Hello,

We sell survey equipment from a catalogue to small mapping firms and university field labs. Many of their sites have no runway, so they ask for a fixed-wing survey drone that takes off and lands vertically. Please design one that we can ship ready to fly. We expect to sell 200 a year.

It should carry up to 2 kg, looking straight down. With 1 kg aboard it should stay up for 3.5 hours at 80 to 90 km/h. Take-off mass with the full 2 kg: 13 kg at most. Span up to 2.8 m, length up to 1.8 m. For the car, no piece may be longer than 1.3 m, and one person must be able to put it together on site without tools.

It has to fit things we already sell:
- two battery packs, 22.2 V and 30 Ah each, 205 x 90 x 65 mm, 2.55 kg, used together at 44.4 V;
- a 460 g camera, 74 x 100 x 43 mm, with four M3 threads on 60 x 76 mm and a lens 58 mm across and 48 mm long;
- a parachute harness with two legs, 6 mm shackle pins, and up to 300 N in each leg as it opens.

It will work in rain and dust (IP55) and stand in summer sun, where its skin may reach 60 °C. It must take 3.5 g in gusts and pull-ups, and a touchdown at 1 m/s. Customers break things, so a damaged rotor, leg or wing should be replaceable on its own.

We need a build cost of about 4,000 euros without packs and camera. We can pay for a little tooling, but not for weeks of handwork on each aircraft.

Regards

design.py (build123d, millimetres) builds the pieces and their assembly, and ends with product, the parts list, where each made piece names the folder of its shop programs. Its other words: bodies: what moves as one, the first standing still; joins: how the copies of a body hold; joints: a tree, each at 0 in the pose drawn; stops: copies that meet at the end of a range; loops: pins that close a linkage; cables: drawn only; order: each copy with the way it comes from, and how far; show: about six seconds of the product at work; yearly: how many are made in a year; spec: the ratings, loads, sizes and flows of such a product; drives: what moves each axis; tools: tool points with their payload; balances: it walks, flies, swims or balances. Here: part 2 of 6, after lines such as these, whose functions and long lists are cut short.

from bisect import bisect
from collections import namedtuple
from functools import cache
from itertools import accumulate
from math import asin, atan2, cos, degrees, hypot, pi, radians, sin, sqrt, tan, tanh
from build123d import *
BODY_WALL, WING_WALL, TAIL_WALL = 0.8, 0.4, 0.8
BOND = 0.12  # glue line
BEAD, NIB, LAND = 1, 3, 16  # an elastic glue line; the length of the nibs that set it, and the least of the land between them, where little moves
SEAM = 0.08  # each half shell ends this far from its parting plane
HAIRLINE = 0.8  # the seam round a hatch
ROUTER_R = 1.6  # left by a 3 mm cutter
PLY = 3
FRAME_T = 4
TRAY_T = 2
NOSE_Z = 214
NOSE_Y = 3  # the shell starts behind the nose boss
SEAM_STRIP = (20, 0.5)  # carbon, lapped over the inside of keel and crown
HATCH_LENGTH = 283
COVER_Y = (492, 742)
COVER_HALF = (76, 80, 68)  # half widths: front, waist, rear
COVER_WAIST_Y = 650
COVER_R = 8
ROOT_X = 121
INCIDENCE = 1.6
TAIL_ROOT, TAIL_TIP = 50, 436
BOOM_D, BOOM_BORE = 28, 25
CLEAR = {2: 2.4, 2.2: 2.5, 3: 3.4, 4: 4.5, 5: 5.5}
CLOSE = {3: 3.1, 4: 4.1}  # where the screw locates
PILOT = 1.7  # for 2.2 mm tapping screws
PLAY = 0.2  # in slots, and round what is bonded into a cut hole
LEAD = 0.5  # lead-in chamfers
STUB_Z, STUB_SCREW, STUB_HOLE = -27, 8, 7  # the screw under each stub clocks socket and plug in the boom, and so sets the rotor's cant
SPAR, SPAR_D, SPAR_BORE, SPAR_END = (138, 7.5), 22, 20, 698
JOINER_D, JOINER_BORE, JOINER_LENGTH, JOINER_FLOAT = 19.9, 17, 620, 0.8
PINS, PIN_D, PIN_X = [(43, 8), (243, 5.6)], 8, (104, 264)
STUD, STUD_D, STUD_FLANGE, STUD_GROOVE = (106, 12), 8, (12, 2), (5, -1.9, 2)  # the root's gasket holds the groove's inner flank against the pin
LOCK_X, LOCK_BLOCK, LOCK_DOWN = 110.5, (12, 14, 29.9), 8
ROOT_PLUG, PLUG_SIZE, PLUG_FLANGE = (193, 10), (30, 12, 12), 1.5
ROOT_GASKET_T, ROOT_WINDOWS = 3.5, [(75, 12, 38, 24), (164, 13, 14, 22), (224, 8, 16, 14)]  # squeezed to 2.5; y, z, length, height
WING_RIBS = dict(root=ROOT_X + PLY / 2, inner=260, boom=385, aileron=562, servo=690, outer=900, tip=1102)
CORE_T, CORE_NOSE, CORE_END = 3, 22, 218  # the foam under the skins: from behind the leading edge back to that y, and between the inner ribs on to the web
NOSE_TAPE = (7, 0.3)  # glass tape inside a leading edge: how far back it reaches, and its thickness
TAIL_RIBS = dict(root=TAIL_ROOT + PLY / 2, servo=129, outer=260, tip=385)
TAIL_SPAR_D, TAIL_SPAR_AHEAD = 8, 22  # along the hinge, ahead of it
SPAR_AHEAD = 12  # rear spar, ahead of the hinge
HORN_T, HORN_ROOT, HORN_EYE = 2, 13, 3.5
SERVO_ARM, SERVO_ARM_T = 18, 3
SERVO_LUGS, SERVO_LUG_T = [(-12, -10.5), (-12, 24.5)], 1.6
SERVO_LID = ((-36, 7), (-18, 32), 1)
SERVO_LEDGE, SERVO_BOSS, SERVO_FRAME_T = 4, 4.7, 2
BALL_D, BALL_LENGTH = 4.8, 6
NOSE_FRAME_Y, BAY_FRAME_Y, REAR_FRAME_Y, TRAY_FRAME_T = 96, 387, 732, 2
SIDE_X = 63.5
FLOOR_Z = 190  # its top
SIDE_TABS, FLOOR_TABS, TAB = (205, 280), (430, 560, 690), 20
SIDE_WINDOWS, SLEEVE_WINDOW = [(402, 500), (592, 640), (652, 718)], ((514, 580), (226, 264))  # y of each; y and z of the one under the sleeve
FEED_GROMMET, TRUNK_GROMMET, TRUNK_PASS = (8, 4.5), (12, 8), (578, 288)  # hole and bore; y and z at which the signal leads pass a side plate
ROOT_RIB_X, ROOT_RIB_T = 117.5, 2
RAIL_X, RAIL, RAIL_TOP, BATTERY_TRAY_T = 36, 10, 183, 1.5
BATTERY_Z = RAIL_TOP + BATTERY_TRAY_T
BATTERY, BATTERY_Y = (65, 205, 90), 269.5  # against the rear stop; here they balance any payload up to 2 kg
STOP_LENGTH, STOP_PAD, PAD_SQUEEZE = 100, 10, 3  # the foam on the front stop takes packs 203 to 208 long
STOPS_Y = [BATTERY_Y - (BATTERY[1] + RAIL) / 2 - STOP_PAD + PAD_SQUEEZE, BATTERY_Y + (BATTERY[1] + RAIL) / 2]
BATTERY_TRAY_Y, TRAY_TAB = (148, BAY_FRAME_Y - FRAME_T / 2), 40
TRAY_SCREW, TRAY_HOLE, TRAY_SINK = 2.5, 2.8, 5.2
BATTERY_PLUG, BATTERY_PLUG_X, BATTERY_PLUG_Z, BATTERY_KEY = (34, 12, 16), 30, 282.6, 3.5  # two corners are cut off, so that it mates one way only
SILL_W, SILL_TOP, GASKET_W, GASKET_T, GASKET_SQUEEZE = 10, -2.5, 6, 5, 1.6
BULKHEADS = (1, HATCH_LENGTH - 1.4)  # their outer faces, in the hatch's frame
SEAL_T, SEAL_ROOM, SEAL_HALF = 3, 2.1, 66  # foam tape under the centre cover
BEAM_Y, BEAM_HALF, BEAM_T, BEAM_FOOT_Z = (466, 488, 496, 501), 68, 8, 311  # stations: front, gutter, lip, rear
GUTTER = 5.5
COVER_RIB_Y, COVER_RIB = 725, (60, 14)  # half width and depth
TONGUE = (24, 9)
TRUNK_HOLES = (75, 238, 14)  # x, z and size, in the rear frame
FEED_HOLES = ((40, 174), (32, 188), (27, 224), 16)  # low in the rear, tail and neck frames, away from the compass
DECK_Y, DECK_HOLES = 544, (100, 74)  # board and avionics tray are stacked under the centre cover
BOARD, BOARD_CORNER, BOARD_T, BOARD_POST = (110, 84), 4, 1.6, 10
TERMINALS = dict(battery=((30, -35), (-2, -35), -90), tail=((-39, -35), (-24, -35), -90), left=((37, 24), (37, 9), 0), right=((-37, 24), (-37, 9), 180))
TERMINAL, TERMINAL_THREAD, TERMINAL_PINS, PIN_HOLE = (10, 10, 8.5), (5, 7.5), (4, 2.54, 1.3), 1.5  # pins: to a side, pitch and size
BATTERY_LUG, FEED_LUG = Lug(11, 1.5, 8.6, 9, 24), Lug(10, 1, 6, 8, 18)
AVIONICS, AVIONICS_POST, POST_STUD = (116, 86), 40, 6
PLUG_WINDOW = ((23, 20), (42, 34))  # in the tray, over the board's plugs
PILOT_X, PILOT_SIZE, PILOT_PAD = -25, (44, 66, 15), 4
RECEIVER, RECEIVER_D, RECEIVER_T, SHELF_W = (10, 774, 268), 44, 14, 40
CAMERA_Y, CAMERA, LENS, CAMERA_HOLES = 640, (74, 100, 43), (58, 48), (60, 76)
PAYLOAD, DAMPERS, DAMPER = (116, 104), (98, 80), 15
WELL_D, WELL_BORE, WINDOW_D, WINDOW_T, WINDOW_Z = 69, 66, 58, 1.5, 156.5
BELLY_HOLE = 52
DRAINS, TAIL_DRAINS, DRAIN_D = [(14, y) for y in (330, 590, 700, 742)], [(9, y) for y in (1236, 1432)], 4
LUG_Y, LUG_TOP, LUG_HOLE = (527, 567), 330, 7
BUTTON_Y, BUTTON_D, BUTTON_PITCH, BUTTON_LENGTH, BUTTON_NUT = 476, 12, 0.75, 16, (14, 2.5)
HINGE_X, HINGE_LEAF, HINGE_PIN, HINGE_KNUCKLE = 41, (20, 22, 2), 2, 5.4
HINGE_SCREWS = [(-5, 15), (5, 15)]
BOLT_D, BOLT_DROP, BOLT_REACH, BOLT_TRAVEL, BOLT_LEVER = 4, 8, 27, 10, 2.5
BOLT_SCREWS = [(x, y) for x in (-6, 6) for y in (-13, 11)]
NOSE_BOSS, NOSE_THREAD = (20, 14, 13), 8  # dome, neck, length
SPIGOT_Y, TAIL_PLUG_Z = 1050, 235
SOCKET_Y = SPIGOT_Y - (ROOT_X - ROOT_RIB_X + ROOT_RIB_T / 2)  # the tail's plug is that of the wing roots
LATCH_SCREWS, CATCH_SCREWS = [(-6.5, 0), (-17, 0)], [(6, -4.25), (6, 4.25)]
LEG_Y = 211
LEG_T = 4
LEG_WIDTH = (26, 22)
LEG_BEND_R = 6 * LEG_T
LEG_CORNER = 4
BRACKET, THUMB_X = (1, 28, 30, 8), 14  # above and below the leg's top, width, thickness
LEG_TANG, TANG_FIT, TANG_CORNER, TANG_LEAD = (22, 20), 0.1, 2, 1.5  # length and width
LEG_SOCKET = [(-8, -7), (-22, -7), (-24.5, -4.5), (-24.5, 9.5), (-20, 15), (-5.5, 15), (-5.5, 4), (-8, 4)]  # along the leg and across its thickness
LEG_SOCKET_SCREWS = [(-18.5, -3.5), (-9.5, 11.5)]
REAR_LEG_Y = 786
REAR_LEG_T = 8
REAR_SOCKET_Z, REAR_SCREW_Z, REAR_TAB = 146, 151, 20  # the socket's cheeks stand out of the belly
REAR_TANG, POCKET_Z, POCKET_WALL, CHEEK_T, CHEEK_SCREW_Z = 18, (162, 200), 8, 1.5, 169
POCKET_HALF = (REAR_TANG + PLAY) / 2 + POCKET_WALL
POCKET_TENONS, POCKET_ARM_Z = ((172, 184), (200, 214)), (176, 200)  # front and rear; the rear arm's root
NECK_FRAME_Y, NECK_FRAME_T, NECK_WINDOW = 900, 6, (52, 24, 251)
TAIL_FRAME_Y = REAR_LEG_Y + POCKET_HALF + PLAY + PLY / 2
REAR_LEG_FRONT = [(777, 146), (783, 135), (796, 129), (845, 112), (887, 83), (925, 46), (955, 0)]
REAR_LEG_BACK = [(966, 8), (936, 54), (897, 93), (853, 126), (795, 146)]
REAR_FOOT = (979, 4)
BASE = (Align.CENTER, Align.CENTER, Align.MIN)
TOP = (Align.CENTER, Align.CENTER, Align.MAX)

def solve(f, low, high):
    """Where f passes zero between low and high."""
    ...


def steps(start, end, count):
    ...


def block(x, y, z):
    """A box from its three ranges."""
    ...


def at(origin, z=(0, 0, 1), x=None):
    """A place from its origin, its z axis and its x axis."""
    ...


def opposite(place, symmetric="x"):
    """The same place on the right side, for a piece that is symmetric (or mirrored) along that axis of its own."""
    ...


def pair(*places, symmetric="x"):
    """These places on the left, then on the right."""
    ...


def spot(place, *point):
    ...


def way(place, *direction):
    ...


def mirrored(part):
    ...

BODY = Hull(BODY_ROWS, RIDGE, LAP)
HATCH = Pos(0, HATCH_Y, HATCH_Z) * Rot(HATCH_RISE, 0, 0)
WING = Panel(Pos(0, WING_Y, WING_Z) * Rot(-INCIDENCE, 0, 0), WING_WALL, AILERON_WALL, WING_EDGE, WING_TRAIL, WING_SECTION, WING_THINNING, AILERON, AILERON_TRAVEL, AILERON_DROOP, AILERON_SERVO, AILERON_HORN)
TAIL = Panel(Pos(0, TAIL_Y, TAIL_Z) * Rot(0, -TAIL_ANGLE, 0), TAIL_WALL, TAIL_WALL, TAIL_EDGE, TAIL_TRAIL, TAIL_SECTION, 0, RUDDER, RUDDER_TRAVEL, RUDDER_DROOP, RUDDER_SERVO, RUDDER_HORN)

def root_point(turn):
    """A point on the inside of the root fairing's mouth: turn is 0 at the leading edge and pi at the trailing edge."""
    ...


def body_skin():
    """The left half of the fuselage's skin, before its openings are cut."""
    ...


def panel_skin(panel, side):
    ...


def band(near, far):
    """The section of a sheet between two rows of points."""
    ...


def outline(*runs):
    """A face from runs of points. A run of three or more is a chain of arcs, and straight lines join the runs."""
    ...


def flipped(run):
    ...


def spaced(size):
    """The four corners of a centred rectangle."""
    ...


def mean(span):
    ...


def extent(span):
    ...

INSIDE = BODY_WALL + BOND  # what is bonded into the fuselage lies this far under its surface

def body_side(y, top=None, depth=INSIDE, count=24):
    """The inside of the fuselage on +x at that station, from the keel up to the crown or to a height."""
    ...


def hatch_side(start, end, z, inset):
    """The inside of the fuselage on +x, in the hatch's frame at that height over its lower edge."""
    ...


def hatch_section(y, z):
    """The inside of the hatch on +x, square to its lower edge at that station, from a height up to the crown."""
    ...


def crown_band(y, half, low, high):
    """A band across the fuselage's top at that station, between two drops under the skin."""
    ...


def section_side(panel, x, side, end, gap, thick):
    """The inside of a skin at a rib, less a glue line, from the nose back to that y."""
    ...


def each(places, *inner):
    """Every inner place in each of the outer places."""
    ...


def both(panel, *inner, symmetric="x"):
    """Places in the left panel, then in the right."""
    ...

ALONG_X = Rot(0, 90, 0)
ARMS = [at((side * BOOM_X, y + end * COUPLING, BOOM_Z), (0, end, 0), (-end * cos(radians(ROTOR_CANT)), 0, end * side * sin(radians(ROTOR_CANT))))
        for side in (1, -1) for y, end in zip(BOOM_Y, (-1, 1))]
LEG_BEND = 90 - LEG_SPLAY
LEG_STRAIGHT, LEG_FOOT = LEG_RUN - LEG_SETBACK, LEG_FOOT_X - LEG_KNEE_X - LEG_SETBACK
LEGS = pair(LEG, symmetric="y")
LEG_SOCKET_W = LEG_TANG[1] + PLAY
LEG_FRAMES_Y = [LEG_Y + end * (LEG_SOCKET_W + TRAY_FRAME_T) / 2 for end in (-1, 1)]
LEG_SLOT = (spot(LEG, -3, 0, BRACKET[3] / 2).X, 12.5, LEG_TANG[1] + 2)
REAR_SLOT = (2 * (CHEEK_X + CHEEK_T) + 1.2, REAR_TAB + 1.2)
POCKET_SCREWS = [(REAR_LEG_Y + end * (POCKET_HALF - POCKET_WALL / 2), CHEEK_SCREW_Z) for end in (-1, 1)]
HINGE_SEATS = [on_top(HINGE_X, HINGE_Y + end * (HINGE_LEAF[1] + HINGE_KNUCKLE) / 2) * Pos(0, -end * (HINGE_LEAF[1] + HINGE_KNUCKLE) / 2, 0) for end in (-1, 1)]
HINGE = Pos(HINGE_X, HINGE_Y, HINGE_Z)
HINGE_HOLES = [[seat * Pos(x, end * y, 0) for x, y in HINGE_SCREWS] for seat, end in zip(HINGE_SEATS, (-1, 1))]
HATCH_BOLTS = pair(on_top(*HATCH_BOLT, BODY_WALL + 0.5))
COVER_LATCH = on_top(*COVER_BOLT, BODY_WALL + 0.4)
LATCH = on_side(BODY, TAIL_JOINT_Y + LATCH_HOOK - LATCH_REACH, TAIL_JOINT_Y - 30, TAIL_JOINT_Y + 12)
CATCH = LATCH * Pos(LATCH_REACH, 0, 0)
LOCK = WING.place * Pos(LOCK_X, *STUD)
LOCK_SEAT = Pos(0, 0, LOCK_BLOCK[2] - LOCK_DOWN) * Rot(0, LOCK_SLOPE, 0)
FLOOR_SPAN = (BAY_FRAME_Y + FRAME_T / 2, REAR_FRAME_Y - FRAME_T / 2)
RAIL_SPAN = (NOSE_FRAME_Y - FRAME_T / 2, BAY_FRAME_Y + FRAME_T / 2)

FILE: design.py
HATCH_FRAME_TOP = SILL_TOP + GASKET_T - GASKET_SQUEEZE + PLY
BUTTON = Pos(0, BUTTON_Y, BODY.above(0, BUTTON_Y) + 0.05)
BOARD_SEAT = Pos(0, DECK_Y, FLOOR_Z + BOARD_POST)
LUGS = {name: [BOARD_SEAT * Pos(x, y, BOARD_T + TERMINAL[2]) * Rot(0, 0, turn) for x, y in poles] for name, (*poles, turn) in TERMINALS.items()}
FEED_PASSES = [(p.Y, p.Z) for lug in LUGS["left"] for p in [spot(lug, 0, 0, FEED_LUG.barrel / 2)]]  # through a side plate
AVIONICS_TOP = BOARD_SEAT * Pos(0, 0, BOARD_T + AVIONICS_POST + TRAY_T)
CAMERA_SEAT = Pos(0, CAMERA_Y, FLOOR_Z + DAMPER + TRAY_T)
TAIL_PLUG = Pos(0, SPIGOT_Y, TAIL_PLUG_Z) * Rot(0, 0, 90)


def bolt_hole(place, y):
    """Where a hatch bolt passes the frame at that station."""
    start, along = spot(place, 0, 0, -BOLT_DROP), way(place, 0, 1, 0)
    p = start + along * ((y - start.Y) / along.Y)
    return p.X, p.Z


def tail_spar_at(x):
    """The point of a tail spar's axis at that station of its panel."""
    start, span = spot(RUDDER_LINK.line, 0, -TAIL_SPAR_AHEAD, 0), way(RUDDER_LINK.line, 1, 0, 0)
    return start + span * ((x - start.X) / span.X)


class Linkage:
    """A control surface with its servo, as on the left panel. Angles are about the hinge's x axis; positive lifts the trailing edge."""

    def __init__(self, panel):
        self.panel, hinge = panel, panel.hinge
        along, ahead = panel.servo
        span = way(hinge, 1, 0, 0)
        self.line = at((hinge.position.X, hinge.position.Y, 0), (0, 0, 1), (span.X, span.Y, 0))  # the hinge in plan
        self.tilt = degrees(asin(-way(hinge, 0, 1, 0).Z))
        self.lean = self.tilt + panel.travel + 2  # of the surface's nose
        self.upright = hinge * Pos(along, 0, 0) * Rot(self.tilt, 0, 0)
        # The servo's frame lies on the lower skin.
        (x0, x1), (y0, y1), _ = SERVO_LID
        xs, ys, lugs = (x0 - SERVO_LEDGE, x1 + SERVO_LEDGE), (y0 - SERVO_LEDGE, y1 + SERVO_LEDGE), Pos(SERVO_LUGS[0][0], 0, 0)
        level = self.upright * Pos(0, -ahead, 0)
        front, back = (self.skin(level, mean(xs), y) for y in ys)
        level *= Pos(0, 0, front) * Rot(degrees(atan2(back - front, extent(ys))), 0, 0)
        inner, outer = (mean([self.skin(level, x, y) for y in ys]) for x in xs)
        roll = lugs * Rot(0, degrees(atan2(inner - outer, extent(xs))), 0) * lugs.inverse()
        level *= Pos(0, 0, max(self.skin(level * roll, x, y) for x in xs for y in ys))
        self.seat, self.servo = level * roll, level * Pos(0, 0, SERVO_BOSS + SERVO_LUG_T / 2)
        self.shaft = (self.upright.inverse() * self.servo).position
        self.rod = (self.eye(0) - self.shaft - Vector(0, 0, -SERVO_ARM)).length

    def skin(self, place, x, y):
        """How high the lower skin's inside lies in that frame."""
        z = 0
        for _ in range(3):
            p = spot(place, x, y, z)
            z += self.panel.inside(p.X, p.Y, -1) - p.Z
        return z

    def eye(self, angle):
        return Vector(0, 0, -self.panel.horn).rotate(Axis.X, angle)

    def ball(self, turn):
        return self.shaft + Vector(0, 0, -SERVO_ARM).rotate(Axis.X, turn)

    def turn(self, angle):
        """The servo's angle for that angle of the surface."""
        return solve(lambda t: (self.eye(angle) - self.ball(t)).length - self.rod, -75, 75)

    def places(self, side):
        """The surface, its horn, the servo's arm and the rod, at the droop of that side."""
        angle = -self.panel.droop[side]
        turn = self.turn(angle)
        run = self.eye(angle) - self.ball(turn)
        surface = self.panel.hinge * Rot(angle, 0, 0)
        rod = self.upright * Pos(self.ball(turn)) * Rot(degrees(atan2(run.Z, run.Y)), 0, 0) * Pos((SERVO_ARM_T + BALL_LENGTH) / 2, 0, 0)
        local = dict(tape=self.panel.hinge * Pos(self.panel.hinge_length / 2, 0, 0), surface=surface, horn=surface * Pos(self.panel.servo[0] + (SERVO_ARM_T - HORN_T) / 2, 0, 0), seat=self.seat, servo=self.servo,
                     arm=self.upright * Pos(self.shaft) * Rot(turn, 0, 0), rod=rod)
        return {name: both(self.panel, place)[side] for name, place in local.items()}


AILERON_LINK, RUDDER_LINK = Linkage(WING), Linkage(TAIL)
TAIL_SPAR = (tail_spar_at(TAIL_ROOT + 0.7), tail_spar_at(TAIL_RIBS["tip"] + PLY))
TAIL_SPAR_RUN = TAIL_SPAR[1] - TAIL_SPAR[0]
# Controls: left aileron, right aileron, left ruddervator, right ruddervator
CONTROLS = [dict(link.places(side), link=link, side=side, out=1 - 2 * side) for link in (AILERON_LINK, RUDDER_LINK) for side in (0, 1)]
TURNED_OVER = Rot(0, 180, 0)  # a flat piece or a servo serves the right side so


def at_control(part, *local):
    """Places beside that part of each control, given as on the left."""
    return [c[part] * (opposite(place, "y") if c["side"] else place) for c in CONTROLS for place in local]


# ---- Fuselage shells ----

def cover_outline(grow=0.0):
    """The centre cover in plan."""
    front, waist, rear = (half + grow for half in COVER_HALF)
    side = [(front, COVER_Y[0] - grow), (waist, COVER_WAIST_Y), (rear, COVER_Y[1] + grow)]
    with BuildSketch(mode=Mode.PRIVATE) as plan:
        Polygon(*side, *flipped(side), align=None)
        fillet([v for v in plan.vertices() if abs(v.Y - COVER_WAIST_Y) > 1], COVER_R + grow)
        fillet([v for v in plan.vertices() if abs(v.Y - COVER_WAIST_Y) < 1], 300)
    return plan.sketch


def hatch_outline():
    """The hatch's opening seen from the side: y and z in the hatch's frame."""
    with BuildSketch(mode=Mode.PRIVATE) as side:
        with Locations((HATCH_LENGTH / 2, 40)):
            RectangleRounded(HATCH_LENGTH + 2 * HAIRLINE, 80 + 2 * HAIRLINE, ROUTER_R)
    return side.sketch


def drilled(places, d, depth=6):
    """Holes along the z axes of those places, to each side of them."""
    with Locations(*places):
        Cylinder(d / 2, 2 * depth, mode=Mode.SUBTRACT)


def bolt_slot(place):
    """The slot in plan through which a hatch bolt's lever stands."""
    middle = spot(place, 0, -BOLT_TRAVEL / 2, BODY_WALL)
    return middle.X, middle.Y, BOLT_TRAVEL + 5, 4


BOLT_HOLES = [Pos(x, y, 0) for x, y in BOLT_SCREWS]
LATCH_HOLES = each([LATCH], *(Pos(x, y, 0) for x, y in LATCH_SCREWS))
CATCH_HOLES = each([CATCH], *(Pos(x, y, 0) for x, y in CATCH_SCREWS))
LOCK_HOLE = (LOCK_X, spot(LOCK, 0, 0, 23).Y, 6 + 2 * PLAY)
TOP_HOLES = [(0, BUTTON_Y, BUTTON_D + 2 * PLAY), LOCK_HOLE]
BELLY_HOLES = [(0, CAMERA_Y, BELLY_HOLE), *((x, y, DRAIN_D) for x, y in DRAINS)]
BELLY_SLOTS = [(LEG_SLOT[0], LEG_Y, *LEG_SLOT[1:]), (0, REAR_LEG_Y, *REAR_SLOT)]  # for the legs: x, y, width, length
LUG_NOTCH = (ROOT_RIB_X - ROOT_RIB_T / 2 - PLAY, LUG_Y[0] - 2 * PLAY, LUG_Y[1] + 2 * PLAY)
WAIST_Z = 290  # the top's openings lie above this


@cache
def make_left_shell():
    with BuildPart() as shell:
        add(body_skin())
        add(block((-1, SEAM), (-10, 1200), (100, 400)), mode=Mode.SUBTRACT)
        with BuildSketch(Plane(HATCH * Plane.YZ.location)):
            add(hatch_outline())
        extrude(amount=ROOT_X, mode=Mode.SUBTRACT)
        with BuildSketch(Plane.XY.offset(WAIST_Z)):
            add(cover_outline(HAIRLINE))
            for x, y, d in TOP_HOLES:
                with Locations((x, y)):
                    Circle(d / 2)
        extrude(amount=60, mode=Mode.SUBTRACT)
        with BuildSketch(Plane.XY.offset(FLOOR_Z)):
            for x, y, d in BELLY_HOLES:
                with Locations((x, y)):
                    Circle(d / 2)
            for x, y, *size in BELLY_SLOTS:
                with Locations((x, y)):
                    RectangleRounded(*size, ROUTER_R)
        extrude(amount=-60, mode=Mode.SUBTRACT)
        add(block((LUG_NOTCH[0], ROOT_X), LUG_NOTCH[1:], (WAIST_Z, LUG_TOP)), mode=Mode.SUBTRACT)
        drilled(HINGE_HOLES[0], CLEAR[2])
        drilled(LATCH_HOLES, CLEAR[2.2])
    return shell.part


def make_right_shell():
    return mirrored(make_left_shell())


def whole_patch(shape, region):
    """That part of the left half, joined to its mirror image."""
    with BuildPart() as patch:
        add(shape)
        add(region, mode=Mode.INTERSECT)
        mirror(about=Plane.YZ)
    return patch.part


def make_hatch():
    """In the hatch's frame."""
    region = block((0, ROOT_X), (0, HATCH_LENGTH), (0, 80)).moved(HATCH)
    skin = whole_patch(body_skin(), region).transform_shape(Plane(HATCH).forward_transform)
    with BuildPart() as hatch:
        add(skin)
        for place in each([HATCH.inverse()], *HATCH_BOLTS):
            x, y, length, width = bolt_slot(place)
            with BuildSketch():
                with Locations((x, y)):
                    SlotOverall(length, width, rotation=90)
            extrude(amount=80, mode=Mode.SUBTRACT)
            drilled(each([place], *BOLT_HOLES), CLEAR[2])
    return hatch.part


def make_centre_cover():
    skin = whole_patch(body_skin(), block((0, ROOT_X - 20), (COVER_Y[0] - 5, COVER_Y[1] + 5), (WAIST_Z, 400)))
    x, y, length, width = bolt_slot(COVER_LATCH)
    with BuildPart() as cover:
        add(skin)
        with BuildSketch(Plane.XY.offset(WAIST_Z - 5)):
            add(cover_outline())
            with Locations((x, y)):
                SlotOverall(length, width, rotation=90, mode=Mode.SUBTRACT)
        extrude(amount=60, mode=Mode.INTERSECT)
        drilled(pair(*HINGE_HOLES[1]) + each([COVER_LATCH], *BOLT_HOLES), CLEAR[2])
    return cover.part


# ---- Fuselage structure ----

def rail_slots():
    with Locations(*[(side * RAIL_X, RAIL_TOP - RAIL / 2) for side in (-1, 1)]):
        Rectangle(RAIL + PLAY, RAIL + PLAY, mode=Mode.SUBTRACT)


def side_slots():
    with Locations(*[(side * SIDE_X, z) for side in (-1, 1) for z in SIDE_TABS]):
        Rectangle(PLY + PLAY, TAB / 2 + PLAY, mode=Mode.SUBTRACT)


STRIP_DEPTH = INSIDE + 0.08
# Seam strips: crown (1) or keel (-1), and from and to which y. Hinge beam, well and sockets lap the seam between them.
SEAM_STRIPS = {"Nose strip": (1, 24, NOSE_FRAME_Y - FRAME_T / 2 - PLAY), "Deck strip": (1, FLOOR_SPAN[0] + PLAY, BEAM_Y[0] - PLAY), "Spine strip": (1, TAIL_FRAME_Y + PLY / 2 + PLAY, SOCKET_Y - PLAY),
               "Front keel strip": (-1, 24, CAMERA_Y - WELL_D / 2 - PLAY), "Middle keel strip": (-1, CAMERA_Y + WELL_D / 2 + PLAY, REAR_LEG_Y - REAR_SLOT[1] / 2),
               "Rear keel strip": (-1, TAIL_FRAME_Y + PLY / 2 + PLAY, SOCKET_Y - PLAY)}


def make_seam_strip(name):
    """Joins the half shells; above and below the neck the strips are the longerons that carry the tail."""
    side, start, end = SEAM_STRIPS[name]
    width, thick = SEAM_STRIP
    wires = []
    for root in steps(sqrt(start), sqrt(end), 12):
        near, far = ([Vector(x, root ** 2, BODY.above(x, root ** 2, depth, side)) for x in (-width / 2, 0, width / 2)] for depth in (STRIP_DEPTH, STRIP_DEPTH + thick))
        wires.append(band(near, far))
    with BuildPart() as strip:
        add(Solid.make_loft(wires))
    return strip.part


def keel_flat(y, thick, side=-1, hull=BODY, strip=SEAM_STRIP[0]):
    """A frame passes over the keel's strip (or under the crown's), and lets water run to the drains."""
    z = side * min(side * hull.above(strip / 2, y + end * thick / 2, STRIP_DEPTH + SEAM_STRIP[1] + BOND, side) for end in (-1, 1))
    with Locations((0, z + side * 5)):
        Rectangle(4 * SEAM_STRIP[0], 10, mode=Mode.SUBTRACT)


def tenon_slot(span):
    """For a tenon of the rear socket."""
    with Locations((0, mean(span))):
        Rectangle(REAR_LEG_T + PLAY, extent(span) + PLAY, mode=Mode.SUBTRACT)


def feed_holes(x, z):
    with Locations((-x, z), (x, z)):
        Circle(FEED_HOLES[-1] / 2, mode=Mode.SUBTRACT)


def make_nose_frame():
    side = body_side(NOSE_FRAME_Y - FRAME_T / 2)
    with BuildPart() as frame:
        with BuildSketch(Plane.XZ):
            add(outline(side, flipped(side)))
            with Locations((0, NOSE_Z + 11)):
                RectangleRounded(124, 62, 24, mode=Mode.SUBTRACT)
            with Locations((0, spot(HATCH, 0, -6, HATCH_FRAME_TOP).Z - 2.1)):
                Rectangle(TONGUE[0] + 1, PLY + 2, mode=Mode.SUBTRACT)
            rail_slots()
            keel_flat(NOSE_FRAME_Y, FRAME_T)
        extrude(amount=FRAME_T / 2, both=True)
    return frame.part


def make_bay_frame():
    side = body_side(BAY_FRAME_Y - FRAME_T / 2)
    with BuildPart() as frame:
        with BuildSketch(Plane.XZ):
            add(outline(side, flipped(side)))
            with Locations((0, 234)):
                RectangleRounded(104, 72, 14, mode=Mode.SUBTRACT)
            with Locations((0, BATTERY_Z + PLAY / 2)):
                Rectangle(TRAY_TAB + 2 * PLAY, 2 * BATTERY_TRAY_T, align=(Align.CENTER, Align.MAX), mode=Mode.SUBTRACT)
            with Locations((-80, 244), (80, 244)):
                SlotOverall(66, 16, rotation=90, mode=Mode.SUBTRACT)
            with Locations((-BATTERY_PLUG_X, BATTERY_PLUG_Z), (BATTERY_PLUG_X, BATTERY_PLUG_Z)):
                Rectangle(BATTERY_PLUG[0] + PLAY, BATTERY_PLUG[1] + PLAY, mode=Mode.SUBTRACT)
            with Locations(*[bolt_hole(place, BAY_FRAME_Y) for place in HATCH_BOLTS]):
                Circle(BOLT_D / 2 + 0.3, mode=Mode.SUBTRACT)
            for z, length in ((166, 46), (310, 70)):
                with Locations((0, z)):
                    SlotOverall(length, 16, mode=Mode.SUBTRACT)
            rail_slots()
            side_slots()
            keel_flat(BAY_FRAME_Y, FRAME_T)
        extrude(amount=FRAME_T / 2, both=True)
    return frame.part


def make_rear_frame():
    side = body_side(REAR_FRAME_Y + FRAME_T / 2)
    x, z, d = TRUNK_HOLES
    with BuildPart() as frame:
        with BuildSketch(Plane.XZ):
            add(outline(side, flipped(side)))
            add(crown_band(REAR_FRAME_Y + FRAME_T / 4, SEAL_HALF + PLAY, SEAL_ROOM, -1), mode=Mode.SUBTRACT)
            with Locations((0, 242)):
                RectangleRounded(104, 86, 20, mode=Mode.SUBTRACT)
            tenon_slot(POCKET_TENONS[0])
            feed_holes(*FEED_HOLES[0])
            keel_flat(REAR_FRAME_Y, FRAME_T)
            with Locations((-x, z), (x, z)):
                SlotOverall(2 * d, d, rotation=90, mode=Mode.SUBTRACT)
            with Locations(bolt_hole(COVER_LATCH, REAR_FRAME_Y)):
                Circle(BOLT_D / 2 + 0.5, mode=Mode.SUBTRACT)
            side_slots()
        extrude(amount=FRAME_T / 2, both=True)
    return frame.part


LEG_FRAME_HOLES = [(p.X, p.Z) for leg in LEGS for x, z in LEG_SOCKET_SCREWS for p in [spot(leg, x, 0, z)]]


def leg_frame(y):
    side = body_side(y - TRAY_FRAME_T / 2, RAIL_TOP, count=8)
    with BuildPart() as frame:
        with BuildSketch(Plane.XZ):
            add(outline(flipped(side), side))
            with Locations((0, 167)):
                SlotOverall(44, 14, mode=Mode.SUBTRACT)
            with Locations(*LEG_FRAME_HOLES):
                Circle(CLOSE[4] / 2, mode=Mode.SUBTRACT)
            rail_slots()
            keel_flat(y, TRAY_FRAME_T)
        extrude(amount=TRAY_FRAME_T / 2, both=True)
    return frame.part


def make_front_leg_frame():
    return leg_frame(LEG_FRAMES_Y[0])


def make_rear_leg_frame():
    return leg_frame(LEG_FRAMES_Y[1])


def make_rail():
    with BuildPart() as rail:
        Box(RAIL, extent(RAIL_SPAN), RAIL, align=TOP)
        with Locations((0, STOPS_Y[0] - mean(RAIL_SPAN), 0)):
            Hole(PILOT / 2)
    return rail.part


def side_top(start, end, drop):
    """The top edge of a side plate between two stations."""
    return [(y, BODY.above(SIDE_X + PLY / 2, y, BODY_WALL) - drop) for y in steps(start, end, 4)]


SEAL_SPAN = (FLOOR_SPAN[1], BEAM_Y[-1] + PLAY / 2)

def make_side_plate():
    sleeve = spot(WING.place, 0, *SPAR)
    low, notch = FLOOR_Z - PLY - 5, (SEAL_SPAN[1], BEAM_Y[0] - PLAY / 2)
    with BuildPart() as plate:
        with BuildSketch(Plane.YZ):
            add(outline([(FLOOR_SPAN[0], low), (FLOOR_SPAN[1], low)], side_top(*SEAL_SPAN, SEAL_ROOM), [(y, BEAM_FOOT_Z) for y in notch], side_top(notch[1], FLOOR_SPAN[0], BOND)))
            with Locations(*[(y, z) for y in FLOOR_SPAN for z in SIDE_TABS]):
                Rectangle(2 * FRAME_T, TAB / 2)
            with Locations(*[(y, FLOOR_Z - PLY / 2) for y in FLOOR_TABS]):
                Rectangle(TAB + PLAY, PLY + PLAY, mode=Mode.SUBTRACT)
            for span in SIDE_WINDOWS:
                heights = (FLOOR_Z + 10, BODY.above(SIDE_X, span[1]) - 16)
                with Locations((mean(span), mean(heights))):
                    RectangleRounded(extent(span), round(extent(heights)), 16, mode=Mode.SUBTRACT)
            with Locations(tuple(map(mean, SLEEVE_WINDOW))):
                RectangleRounded(*map(extent, SLEEVE_WINDOW), 16, mode=Mode.SUBTRACT)
            with Locations((sleeve.Y, sleeve.Z)):
                Circle((SPAR_D + PLAY) / 2, mode=Mode.SUBTRACT)
            for passes, (hole, _) in ((FEED_PASSES, FEED_GROMMET), ([TRUNK_PASS], TRUNK_GROMMET)):
                with Locations(*passes):
                    Circle(hole / 2, mode=Mode.SUBTRACT)
        extrude(amount=PLY / 2, both=True)
    return plate.part


def make_cover_seal():
    """Stuck under the centre cover, and pressed on a side plate's edge. With the front and rear seals it closes a ring; what passes the seam falls outside it, to the drains."""
    sections = [[(x, y, BODY.above(x, y, BODY_WALL) - drop) for x, drop in ((SEAL_HALF, 0.05), (SEAL_HALF - PLY, 0.05), (SEAL_HALF - PLY, SEAL_T), (SEAL_HALF, SEAL_T))] for y in steps(*SEAL_SPAN, 5)]
    with BuildPart() as seal:
        loft([Face(Wire.make_polygon(points)) for points in sections])
    return seal.part


def make_cross_seal(start, end):
    with BuildPart() as seal:
        loft([Plane.XZ.offset(-y) * crown_band(y, SEAL_HALF, SEAL_T, 0.05) for y in (start, end)])
    return seal.part


def make_cover_rib():
    """Spreads the bolt's hold over the cover's rear corners."""
    with BuildPart() as rib:
        with BuildSketch(Plane.XZ):
            add(crown_band(COVER_RIB_Y + PLY / 2, *COVER_RIB, 0))
            with Locations(bolt_hole(COVER_LATCH, COVER_RIB_Y)):
                Circle(BOLT_D / 2 + 1, mode=Mode.SUBTRACT)
        extrude(amount=PLY / 2, both=True)
    return rib.part


def make_hinge_beam():
    """Lies on the side plates and takes the hinges' screws and the button; its gutter leads rain from the cover's seam past them."""
    front, gutter, lip, rear = BEAM_Y
    with BuildPart() as beam:
        with BuildSketch(Plane.XZ.offset(-rear)):
            add(crown_band(rear, BEAM_HALF, BEAM_T, GUTTER))
            with Locations((-SIDE_X, BEAM_FOOT_Z), (SIDE_X, BEAM_FOOT_Z)):
                Rectangle(2 * PLY, 4.5, align=(Align.CENTER, Align.MIN))
        extrude(amount=rear - front)
        for start, end, drop in ((front, gutter, 0), (lip, rear, SEAL_ROOM)):
            with BuildSketch(Plane.XZ.offset(-end)):
                add(crown_band(rear, BEAM_HALF, GUTTER + 1, drop))
            extrude(amount=end - start)
        drilled([BUTTON], BUTTON_D + 2 * PLAY, 2 * BEAM_T)
        drilled(pair(*HINGE_HOLES[0]), PILOT, 2 * BEAM_T)
    return beam.part


def make_floor():
    with BuildPart() as floor:
        with BuildSketch():
            with Locations((0, mean(FLOOR_SPAN))):
                Rectangle(2 * SIDE_X - PLY, extent(FLOOR_SPAN))
            with Locations(*[(0, y) for y in FLOOR_TABS]):
                Rectangle(2 * SIDE_X + PLY, TAB)
            with Locations((0, DECK_Y)):
                RectangleRounded(80, 84, 10, mode=Mode.SUBTRACT)
            with Locations((0, mean(SIDE_WINDOWS[0]) - 6)):
                RectangleRounded(96, 84, 14, mode=Mode.SUBTRACT)
            with Locations((0, FLOOR_SPAN[1] - 26)):
                SlotOverall(90, 30, mode=Mode.SUBTRACT)
            with Locations((0, CAMERA_Y)):
                Circle(WELL_BORE / 2, mode=Mode.SUBTRACT)
            for y, holes, screw in ((DECK_Y, DECK_HOLES, 3), (CAMERA_Y, DAMPERS, 4)):
                with Locations((0, y)), Locations(*spaced(holes)):
                    Circle(CLEAR[screw] / 2, mode=Mode.SUBTRACT)
        extrude(amount=PLY)
    return floor.part


def make_tail_frame():
    """Carries the receiver's shelf, and straddles the rear socket's arm, which it steadies sideways only."""
    side = body_side(TAIL_FRAME_Y + PLY / 2)
    with BuildPart() as frame:
        with BuildSketch(Plane.XZ):
            add(outline(side, flipped(side)))
            with Locations((0, 236)):
                RectangleRounded(126, 48, 20, mode=Mode.SUBTRACT)
            with Locations((0, 279)):
                SlotOverall(70, 10, mode=Mode.SUBTRACT)
            with Locations((RECEIVER[0], RECEIVER[2] - PLY / 2)):
                Rectangle(TAB + PLAY, PLY + PLAY, mode=Mode.SUBTRACT)
            tenon_slot((REAR_SOCKET_Z, POCKET_ARM_Z[1] + PLY))
            feed_holes(*FEED_HOLES[1])
        extrude(amount=PLY / 2, both=True)
    return frame.part


def make_neck_frame():
    """Leads the rear leg's load into the shells."""
    side = body_side(NECK_FRAME_Y + NECK_FRAME_T / 2)
    width, height, z = NECK_WINDOW
    with BuildPart() as frame:
        with BuildSketch(Plane.XZ):
            add(outline(side, flipped(side)))
            with Locations((0, z)):
                SlotOverall(width, height, mode=Mode.SUBTRACT)
            tenon_slot(POCKET_TENONS[1])
            feed_holes(*FEED_HOLES[2])
            for edge in (-1, 1):
                keel_flat(NECK_FRAME_Y, NECK_FRAME_T, edge)
        extrude(amount=NECK_FRAME_T / 2, both=True)
    return frame.part


def make_receiver_shelf():
    """Holds antenna and compass under the crown, behind the carbon tubes and above the power wiring."""
    reach = TAIL_FRAME_Y - PLY / 2 - RECEIVER[1]
    with BuildPart() as shelf:
        with BuildSketch():
            Circle(SHELF_W / 2)
            Rectangle(SHELF_W, reach, align=(Align.CENTER, Align.MIN))
            Rectangle(TAB, reach + PLY, align=(Align.CENTER, Align.MIN))
        extrude(amount=-PLY)
    return shelf.part


def root_holes():
    """What passes both ribs of a wing root."""
    with Locations(*PINS, STUD):
        Circle((PIN_D + PLAY) / 2, mode=Mode.SUBTRACT)
    with Locations(ROOT_PLUG):
        Rectangle(PLUG_SIZE[0] + PLAY, PLUG_SIZE[1] + PLAY, mode=Mode.SUBTRACT)


def root_windows():
    for y, z, *size in ROOT_WINDOWS:
        with Locations((y, z)):
            RectangleRounded(*size, 5, mode=Mode.SUBTRACT)


def mouth_outline(inset, share):
    """The inside of the root fairing's mouth in the wing's frame, for that share of the way round to its trailing edge."""
    def side(sign):
        turns = [sign * pi * share * step ** 1.35 for step in steps(0, 1, 14)]
        points = [spot(WING.place.inverse(), *root_point(turn)) for turn in turns]
        return [(p.Y + inset, p.Z - sign * inset * (k > 0)) for k, p in enumerate(points)]
    return outline(side(1)[::-1], side(-1))


def make_fairing_rib():
    """In the wing's frame. It closes the fairing and rings the joiner; its lug takes a parachute's harness."""
    top = spot(WING.place.inverse(), 0, mean(LUG_Y), LUG_TOP)
    with BuildPart() as rib:
        with BuildSketch(Plane.YZ):
            add(mouth_outline(0.1, 0.93))
            with Locations(Location((top.Y, top.Z), INCIDENCE)):
                RectangleRounded(extent(LUG_Y), 30, 4, align=(Align.CENTER, Align.MAX))
                with Locations((0, -8)), GridLocations(12, 0, 3, 1):
                    Circle(LUG_HOLE / 2, mode=Mode.SUBTRACT)
            root_holes()
            root_windows()
            with Locations(SPAR):
                Circle((SPAR_BORE + PLAY) / 2, mode=Mode.SUBTRACT)
        extrude(amount=ROOT_RIB_T / 2, both=True)
    return rib.part


def make_root_gasket():
    """Squeezed between the two ribs of a wing root, round the joiner, the pins and the plug."""
    with BuildPart() as gasket:
        with BuildSketch(Plane.YZ):
            add(mouth_outline(0.2, 0.82))
            root_holes()
            with Locations(SPAR):
                Circle((JOINER_D - 1) / 2, mode=Mode.SUBTRACT)
            root_windows()
        extrude(amount=ROOT_GASKET_T / 2, both=True)
    return gasket.part


def hatch_ring(z, start, end, inset, width):
    """A frame round the hatch's opening."""
    outer, inner = (hatch_side(start + more, end - more, z, inset + more) for more in (0, width))
    with BuildSketch(mode=Mode.PRIVATE) as ring:
        add(outline(outer, flipped(outer)))
        add(outline(inner, flipped(inner)), mode=Mode.SUBTRACT)
    return ring.sketch


SILL_SPAN = (-4.1, HATCH_LENGTH + HAIRLINE)


def make_hatch_sill():
    """Rain that passes the hatch's seam falls on it outside the gasket, and runs off."""
    ring = hatch_ring(SILL_TOP, *SILL_SPAN, 0, SILL_W)
    with BuildPart() as sill:
        with BuildSketch():
            add(ring)
        extrude(amount=PLY)
    return sill.part


def make_hatch_gasket():
    ring = hatch_ring(0, 0, SILL_SPAN[1] - 3.5, 3, GASKET_W)
    with BuildPart() as gasket:
        with BuildSketch():
            add(ring)
        extrude(amount=GASKET_T)
    return gasket.part


def make_hatch_frame():
    ring = hatch_ring(HATCH_FRAME_TOP, 0, BULKHEADS[1], 0, SILL_W)
    with BuildPart() as frame:
        with BuildSketch():
            add(ring)
            RectangleRounded(TONGUE[0], 2 * TONGUE[1], 4)
        extrude(amount=PLY)
    return frame.part


def bulkhead(y, bolts):
    """Closes an end of the hatch above its frame."""
    side = hatch_section(y, HATCH_FRAME_TOP)
    with BuildPart() as wall:
        with BuildSketch(Plane.XZ):
            add(outline(side, flipped(side)))
            for place in each([HATCH.inverse()], *bolts):
                with Locations(bolt_hole(place, y - PLY / 2)):
                    Circle(BOLT_D / 2 + 0.3, mode=Mode.SUBTRACT)
        extrude(amount=PLY / 2, both=True)
    return wall.part


def make_front_bulkhead():
    return bulkhead(BULKHEADS[0], [])


def make_rear_bulkhead():
    return bulkhead(BULKHEADS[1], HATCH_BOLTS)


def make_battery_tray():
    with BuildPart() as tray:
        with BuildSketch() as plan:
            with Locations((0, mean(BATTERY_TRAY_Y))):
                Rectangle(2 * BATTERY[0] + 1, extent(BATTERY_TRAY_Y))
                fillet(plan.vertices().group_by(Axis.Y)[0], 24)
                with Locations((0, 4)), GridLocations(0, 50, 1, 4):
                    RectangleRounded(54, 42, 8, mode=Mode.SUBTRACT)
                with Locations((0, 29)), GridLocations(2 * (RAIL_X + 15), 50, 2, 2):  # none over the legs' screws, which the tray keeps from the packs
                    SlotOverall(42, 16, rotation=90, mode=Mode.SUBTRACT)
            with Locations((0, BATTERY_TRAY_Y[1])):
                RectangleRounded(TRAY_TAB, 3 * FRAME_T, 2)
        extrude(amount=BATTERY_TRAY_T)
        drilled(pair(Pos(RAIL_X, STOPS_Y[0], 0)), TRAY_HOLE)
    return tray.part


def make_rear_stop():
    with BuildPart() as stop:
        Box(STOP_LENGTH, RAIL, RAIL, align=BASE)
    return stop.part


def make_front_stop():
    """The tray's screws pass through it into the rails."""
    with BuildPart() as stop:
        add(make_rear_stop())
        with Locations((-RAIL_X, 0, RAIL), (RAIL_X, 0, RAIL)):
            CounterSinkHole(TRAY_HOLE / 2, TRAY_SINK / 2, counter_sink_angle=90)
    return stop.part


def make_stop_pad():
    """Presses the packs against the rear stop."""
    with BuildPart() as pad:
        Box(STOP_LENGTH, STOP_PAD, RAIL, align=BASE)
    return pad.part


def make_avionics_tray():
    with BuildPart() as tray:
        with BuildSketch():
            RectangleRounded(*AVIONICS, 6)
            with Locations(*spaced(DECK_HOLES)):
                Circle(CLEAR[3] / 2, mode=Mode.SUBTRACT)
            with Locations((PILOT_X, 0)):
                Circle(12, mode=Mode.SUBTRACT)
            with Locations(PLUG_WINDOW[0]):
                RectangleRounded(*PLUG_WINDOW[1], 6, mode=Mode.SUBTRACT)
        extrude(amount=-TRAY_T)
    return tray.part


def make_autopilot_pad():
    with BuildPart() as pad:
        with BuildSketch():
            RectangleRounded(PILOT_SIZE[0] - 4, PILOT_SIZE[1] - 4, 5)
        extrude(amount=PILOT_PAD)
    return pad.part


def make_payload_tray():
    with BuildPart() as tray:
        with BuildSketch():
            RectangleRounded(*PAYLOAD, 8)
            Circle(LENS[0] / 2 + 1, mode=Mode.SUBTRACT)
            for holes, screw in ((DAMPERS, 4), (CAMERA_HOLES, 3)):
                with Locations(*spaced(holes)):
                    Circle(CLEAR[screw] / 2, mode=Mode.SUBTRACT)
        extrude(amount=-TRAY_T)
    return tray.part


def make_camera_well():
    """Stands on the belly and carries the camera's window."""
    belly = BODY.whole(CAMERA_Y - 50, CAMERA_Y + 50, 4, INSIDE + 0.15).moved(Pos(0, -CAMERA_Y, 0))
    ledge = WINDOW_Z - (WELL_BORE - WINDOW_D) / 2
    with BuildPart() as well:
        with BuildSketch(Plane.XZ):
            Polygon((WELL_BORE / 2, FLOOR_Z - PLY), (WELL_D / 2, FLOOR_Z - PLY), (WELL_D / 2, 140), (BELLY_HOLE / 2 + PLAY, 140), (BELLY_HOLE / 2 + PLAY, ledge),
                    (WINDOW_D / 2 + PLAY, ledge), (WINDOW_D / 2 + PLAY, ledge + WINDOW_T), (WELL_BORE / 2, WINDOW_Z + WINDOW_T), align=None)
        revolve(axis=Axis.Z)
        add(belly, mode=Mode.INTERSECT)
    return well.part


def make_camera_window():
    with BuildPart() as window:
        Cylinder(WINDOW_D / 2, WINDOW_T, align=BASE)
    return window.part


PIN_ROW = [(k - (TERMINAL_PINS[0] - 1) / 2) * TERMINAL_PINS[1] for k in range(TERMINAL_PINS[0])]
PIN_GRID = [(x, y) for x in PIN_ROW for y in PIN_ROW]


def make_distribution_board():
    with BuildPart() as board:
        with BuildSketch():
            RectangleRounded(*BOARD, BOARD_CORNER)
            with Locations(*spaced(DECK_HOLES)):
                Circle(3.2 / 2, mode=Mode.SUBTRACT)
            with Locations(*[pole for *poles, _ in TERMINALS.values() for pole in poles]), Locations(*PIN_GRID):
                Circle(PIN_HOLE / 2, mode=Mode.SUBTRACT)
        extrude(amount=BOARD_T)
    return board.part


def make_lock_block():
    """About the stud's axis"""
    with BuildPart() as lock:
        with Locations((0, 0, -LOCK_DOWN)):
            Box(*LOCK_BLOCK[:2], LOCK_BLOCK[2] + 1, align=BASE)
        split(bisect_by=Plane(LOCK_SEAT), keep=Keep.BOTTOM)
        with Locations(ALONG_X):
            Cylinder((STUD_D + 0.1) / 2, LOCK_BLOCK[0], mode=Mode.SUBTRACT)
        chamfer(lock.edges().filter_by(GeomType.CIRCLE), LEAD)
        Cylinder(6 / 2, LOCK_BLOCK[2], align=BASE, mode=Mode.SUBTRACT)  # M6
    return lock.part


# ---- Fittings ----

NOSE_PROFILE = [(11, 0), (15, 0.8), (NOSE_BOSS[0], NOSE_Y - 0.5), (NOSE_BOSS[0], NOSE_Y - 0.1), (NOSE_BOSS[1], NOSE_Y - 0.1), (NOSE_BOSS[1], NOSE_BOSS[2] - LEAD), (NOSE_BOSS[1] - 2 * LEAD, NOSE_BOSS[2])]


def turned(outside, bore):
    """Half the section of a turned piece, from diameters and heights along its outside and back through its bore."""
    with BuildSketch(Plane.XZ, mode=Mode.PRIVATE) as section:
        Polygon(*[(d / 2, z) for d, z in outside + bore], align=None)
    return section.sketch


def make_nose_boss():
    section = turned(NOSE_PROFILE, [(NOSE_THREAD, NOSE_BOSS[2]), (NOSE_THREAD, 0)])  # M8
    with BuildPart() as boss:
        revolve(section, axis=Axis.Z)
    return boss.part


def hinge_leaf(end):
    """About the hinge's pin: the fixed leaf (-1) is a fork, the moving leaf (1) its tongue."""
    width, length, thick = HINGE_LEAF
    seat = HINGE.inverse() * HINGE_SEATS[end > 0]
    tongue = width / 2 - 2
    knuckles = [(0, tongue)] if end > 0 else [(side * (width + tongue + 2 * PLAY) / 4, (width - tongue) / 2 - PLAY) for side in (-1, 1)]
    start = HINGE_KNUCKLE / 2 + 0.5
    with BuildPart() as leaf:
        with BuildSketch(Plane(seat)):
            with Locations((0, end * (start + length) / 2)):
                RectangleRounded(width, length - start, 2)
        extrude(amount=thick)
        for x, wide in knuckles:
            with BuildSketch(Plane.YZ.offset(x)):
                Circle(HINGE_KNUCKLE / 2)
                with Locations((end * (start + 4), spot(seat, x, end * (start + 4), 0).Z + thick / 2)):
                    Rectangle(6, thick / 4)
                make_hull()
            extrude(amount=wide / 2, both=True)
        split(bisect_by=Plane(seat))
        drilled([ALONG_X], HINGE_PIN + (PLAY if end > 0 else 0.1), width)
        drilled([seat * Pos(x, end * y, 0) for x, y in HINGE_SCREWS], CLEAR[2])
    return leaf.part


def make_left_hinge_fork():
    return hinge_leaf(-1)


def make_right_hinge_fork():
    return mirrored(hinge_leaf(-1))


def make_left_hinge_tongue():
    return hinge_leaf(1)


def make_right_hinge_tongue():
    return mirrored(hinge_leaf(1))


# ---- Landing gear ----

def leg_plan(length):
    """The leg's straight part, which tapers below its bracket."""
    side = [(0, LEG_WIDTH[0] / 2), (BRACKET[1], LEG_WIDTH[0] / 2), (length, LEG_WIDTH[1] / 2)]
    with BuildSketch(mode=Mode.PRIVATE) as plan:
        Polygon(*[(x, -y) for x, y in side], *side[::-1], align=None)
        fillet(plan.vertices().group_by(Axis.X)[0], LEG_CORNER)
    return plan.sketch


def foot_plan():
    with BuildSketch(mode=Mode.PRIVATE) as plan:
        Rectangle(LEG_FOOT, LEG_WIDTH[1], align=(Align.MIN, Align.CENTER))
        fillet(plan.vertices().group_by(Axis.X)[-1], LEG_CORNER)
    return plan.sketch


def make_front_leg():
    straight, foot = leg_plan(LEG_STRAIGHT), foot_plan()
    bend = Axis((LEG_STRAIGHT, 0, LEG_T + LEG_BEND_R), (0, -1, 0))
    with BuildPart() as leg:
        extrude(straight, amount=LEG_T, dir=(0, 0, 1))
        revolve(leg.faces().sort_by(Axis.X)[-1], axis=bend, revolution_arc=LEG_BEND)
        with BuildSketch(Plane(Pos(bend.position) * Rot(0, -LEG_BEND, 0) * Pos(0, 0, -LEG_T - LEG_BEND_R))):
            add(foot)
        extrude(amount=LEG_T)
        drilled([Pos(THUMB_X, 0, 0)], 5)  # M5
    return leg.part


TANG_TAP = 12


def bracket_plan():
    above, below, width, _ = BRACKET
    side = [(-LEG_TANG[0], LEG_TANG[1] / 2), (-above, LEG_TANG[1] / 2), (-above, width / 2), (below, width / 2)]
    with BuildSketch(mode=Mode.PRIVATE) as plan:
        Polygon(*[(x, -y) for x, y in side], *side[::-1], align=None)
        corners = plan.vertices().group_by(Axis.X)
        fillet([v for v in corners[1] if abs(v.Y) < width / 2 - 1], TANG_CORNER + 0.1)
        fillet([v for v in plan.vertices() if abs(v.Y) > width / 2 - 1 or v.X < 1 - LEG_TANG[0]], 1)
    return plan.sketch


def bracket_channel():
    """It takes the leg, and runs out at the bracket's lower end."""
    with BuildSketch(mode=Mode.PRIVATE) as plan:
        RectangleRounded(BRACKET[1] + 2 * LEG_CORNER, LEG_WIDTH[0] + PLAY, LEG_CORNER - 0.5, align=(Align.MIN, Align.CENTER))
    return plan.sketch


def make_leg_bracket():
    thick = BRACKET[3]
    plan, channel = bracket_plan(), bracket_channel()
    with BuildPart() as bracket:
        extrude(plan, amount=thick)
        extrude(channel, amount=LEG_T, mode=Mode.SUBTRACT)
        with BuildSketch(Plane.XZ):  # the tang's lead-in
            with Locations((-LEG_TANG[0], 0), (-LEG_TANG[0], thick)):
                RegularPolygon(TANG_LEAD, 4)
        extrude(amount=LEG_TANG[1], both=True, mode=Mode.SUBTRACT)
        drilled([Pos(THUMB_X, 0, thick)], CLEAR[5])
        drilled([Pos(-LEG_TANG[0], 0, thick / 2) * ALONG_X], 4, TANG_TAP)  # M4
    return bracket.part


def leg_socket_outline():
    with BuildSketch(mode=Mode.PRIVATE) as side:
        Polygon(*LEG_SOCKET, align=None)
        with Locations((-LEG_TANG[0], BRACKET[3] / 2)):
            RectangleRounded(2 * LEG_TANG[0], BRACKET[3] + TANG_FIT, TANG_CORNER + 0.1, align=(Align.MIN, Align.CENTER), mode=Mode.SUBTRACT)
    return side.sketch


def make_leg_socket():
    """A fork for the bracket's tang; the leg frames close its sides."""
    side = leg_socket_outline()
    with BuildPart() as socket:
        with BuildSketch(Plane.XZ):
            add(side)
            with Locations(*LEG_SOCKET_SCREWS):
                Circle(4 / 2, mode=Mode.SUBTRACT)  # M4
        extrude(amount=LEG_SOCKET_W / 2, both=True)
        drilled([Pos(-LEG_TANG[0], 0, BRACKET[3] / 2) * ALONG_X], CLEAR[4])
    return socket.part


def make_rear_leg():
    tang = (REAR_SOCKET_Z, POCKET_Z[1])
    with BuildPart() as leg:
        with BuildSketch(Plane.YZ) as side:
            add(outline(REAR_LEG_FRONT, [(REAR_FOOT[0], 0), REAR_FOOT], REAR_LEG_BACK))
            with Locations((REAR_LEG_Y, mean(tang))):
                Rectangle(REAR_TANG, extent(tang))
            fillet([v for v in side.vertices() if v.Y < 10 or v.Y > tang[1] - 1], 1.5)
            with Locations((REAR_LEG_Y, REAR_SCREW_Z)):
                Circle(CLEAR[3] / 2, mode=Mode.SUBTRACT)
        extrude(amount=REAR_LEG_T / 2, both=True)
    return leg.part


POCKET_TOP = POCKET_Z[1] + POCKET_WALL - 2


def make_rear_socket():
    """Front wall, roof and rear wall of the pocket, with an arm to the rear frame and a long one to the neck frame."""
    (arm_low, arm_high), (low, high) = POCKET_TENONS
    front, rear, frame = REAR_LEG_Y - POCKET_HALF, REAR_LEG_Y + POCKET_HALF, REAR_FRAME_Y - FRAME_T / 2
    neck = [NECK_FRAME_Y + end * NECK_FRAME_T / 2 for end in (-1, 1)]
    with BuildPart() as socket:
        with BuildSketch(Plane.YZ):
            Polygon((front, POCKET_Z[0]), (rear, POCKET_Z[0]), (rear, POCKET_ARM_Z[0]), (neck[0] - 2, low), (neck[1], low), (neck[1], high), (neck[0] - 2, high), (rear, POCKET_ARM_Z[1]),
                    (rear, POCKET_TOP), (front, POCKET_TOP), (front, arm_high + 4), (frame + 2 * FRAME_T, arm_high), (frame, arm_high), (frame, arm_low), (front, arm_low), align=None)
            with Locations((REAR_LEG_Y, mean(POCKET_Z))):
                Rectangle(REAR_TANG + PLAY, extent(POCKET_Z), mode=Mode.SUBTRACT)
            with Locations(*POCKET_SCREWS):
                Circle(CLOSE[3] / 2, mode=Mode.SUBTRACT)
        extrude(amount=REAR_LEG_T / 2, both=True)
    return socket.part


def make_socket_cheek():
    """Closes a side of the pocket. The screw through its tab only keeps the leg from dropping out."""
    plate = (POCKET_Z[0], POCKET_TOP)
    with BuildPart() as cheek:
        with BuildSketch(Plane.YZ):
            with Locations((REAR_LEG_Y, mean(plate))):
                RectangleRounded(2 * POCKET_HALF, extent(plate), 2)
            with Locations((REAR_LEG_Y, REAR_SOCKET_Z)):
                RectangleRounded(REAR_TAB, 30, 3, align=(Align.CENTER, Align.MIN))
            with Locations(*POCKET_SCREWS, (REAR_LEG_Y, REAR_SCREW_Z)):
                Circle(CLEAR[3] / 2, mode=Mode.SUBTRACT)
        extrude(amount=CHEEK_T / 2, both=True)
    return cheek.part


# ---- Wing and tail panels ----

def surface_corners(panel, inset):
    """A control surface in plan, in the panel's frame: its two ends on the hinge, then on the trailing edge."""
    start, span = panel.hinge.position, way(panel.hinge, 1, 0, 0)
    ends = (panel.flap[0][0] + inset, panel.flap[1][0] - inset)
    return [start + span * ((x - start.X) / span.X) for x in ends] + [Vector(x, panel.te(x), SEAM + panel.wall) for x in ends[::-1]]


def surface_cut(panel):
    """What is routed out of both skins for the control surface."""
    corners = [(p.X, p.Y + shift) for p, shift in zip(surface_corners(panel, 0), (-0.3, -0.3, 8, 8))]
    with BuildSketch(mode=Mode.PRIVATE) as cut:
        Polygon(*corners, align=None)
        fillet(cut.vertices(), ROUTER_R)
    return cut.sketch


def lid_opening(link, grow=0.5):
    """The servo's opening in plan."""
    xs, ys, _ = SERVO_LID
    middle, span = spot(link.seat, mean(xs), mean(ys), 0), way(link.seat, 1, 0, 0)
    with BuildSketch(mode=Mode.PRIVATE) as opening:
        with Locations((middle.X, middle.Y)):
            RectangleRounded(extent(xs) + 2 * grow, extent(ys) + 2 * grow, 3.5, rotation=degrees(atan2(span.Y, span.X)))
    return opening.sketch


STUB_SEAT = Pos(0, -BOOM_D / 2, STUB_Z) * Rot(90, 0, 0)  # in an arm's frame


def stub_holes():
    """Round the heads of the stubs' screws, in plan."""
    with BuildSketch(mode=Mode.PRIVATE) as holes:
        with Locations(*[(p.X, p.Y) for arm in ARMS[:2] for p in [spot(WING.place.inverse() * arm * STUB_SEAT, 0, 0, WING_WALL)]]):
            Circle(STUB_HOLE / 2)
    return holes.sketch


@cache
def skin(link, side):
    cuts = [surface_cut(link.panel)] + [lid_opening(link)] * (side < 0) + [stub_holes()] * (side < 0 and link.panel is WING)
    with BuildPart() as shell:
        add(panel_skin(link.panel, side))
        for cut in cuts:
            extrude(cut, amount=60, both=True, mode=Mode.SUBTRACT)
    return shell.part


def make_left_wing_upper_skin():
    return skin(AILERON_LINK, 1)


def make_left_wing_lower_skin():
    return skin(AILERON_LINK, -1)


def make_right_wing_upper_skin():
    return mirrored(skin(AILERON_LINK, 1))


def make_right_wing_lower_skin():
    return mirrored(skin(AILERON_LINK, -1))


def make_left_tail_upper_skin():
    return skin(RUDDER_LINK, 1)


def make_left_tail_lower_skin():
    return skin(RUDDER_LINK, -1)


def make_right_tail_upper_skin():
    return mirrored(skin(RUDDER_LINK, 1))


def make_right_tail_lower_skin():
    return mirrored(skin(RUDDER_LINK, -1))


def rib_end(link, x, thick):
    """A rib ends on the rear spar, or where the section gets too thin."""
    panel = link.panel
    if not panel.flap[0][0] < x < panel.flap[1][0]:
        return panel.te(x) - 22
    start, span = spot(link.line, 0, -SPAR_AHEAD - PLY, 0), way(link.line, 1, 0, 0)
    return start.Y + (x - thick / 2 - start.X) * span.Y / span.X - 0.1


def rib_outline(link, x, gap=BOND, thick=PLY):
    upper, lower = (section_side(link.panel, x, side, rib_end(link, x, thick), gap, thick) for side in (1, -1))
    return outline(upper[::-1], lower)


def on_nibs(full, reduced, nibs, land):
    """The reduced outline, with nibs at those places and a land over that span that reach the full one."""
    with BuildSketch(mode=Mode.PRIVATE) as shape:
        with Locations(*[(place, 0) for place in nibs]):
            Rectangle(NIB, 100)
        with Locations((mean(land), 0)):
            Rectangle(extent(land), 100)
        add(full, mode=Mode.INTERSECT)
        add(reduced)
    return shape.sketch


def nose_relief(panel, x):
    """A rib stops behind the leading edge's tape."""
    with Locations((panel.le(x + PLY / 2) + NOSE_TAPE[0] + 2, 0)):
        Rectangle(20, 60, align=(Align.MAX, Align.CENTER), mode=Mode.SUBTRACT)


TAPE_DEPTH = BOND + 0.03


def make_nose_tape(panel, start, end):
    """Folded into the leading edge, it laps both skins"""
    reach, thick = NOSE_TAPE
    wires = []
    for x in steps(start, end, 12):
        nose = panel.point(x + panel.wall, 0, 1, False).Y
        line = [Vector(x, nose + reach * s * s, panel.inside(x + panel.wall, nose + reach * s * s, 1 if s > 0 else -1) if s else 0) for s in steps(-1, 1, 8)]
        inward = [(b - a).cross(Vector(-1, 0, 0)).normalized() * -1 for a, b in zip(line[:1] + line, line[1:] + line[-1:])]
        near, far = ([p + n * depth for p, n in zip(line, inward)] for depth in (TAPE_DEPTH, TAPE_DEPTH + thick))
        wires.append(band(near, far))
    with BuildPart() as tape:
        add(Solid.make_loft(wires))
    return tape.part


def core_line(x, side, depth, past=0.0, end=CORE_END):
    """Across the foam at that station, so far under a skin."""
    start, end = WING.le(x) + CORE_NOSE - past, end + past
    return [(y, WING.inside(x, y, side) - side * depth) for share in steps(0, 1, 12) for y in [start + (end - start) * share ** 1.4]]


CORE_X = (WING_RIBS["root"] + PLY / 2 + PLAY, WING_RIBS["tip"] - PLY / 2 - PLAY)
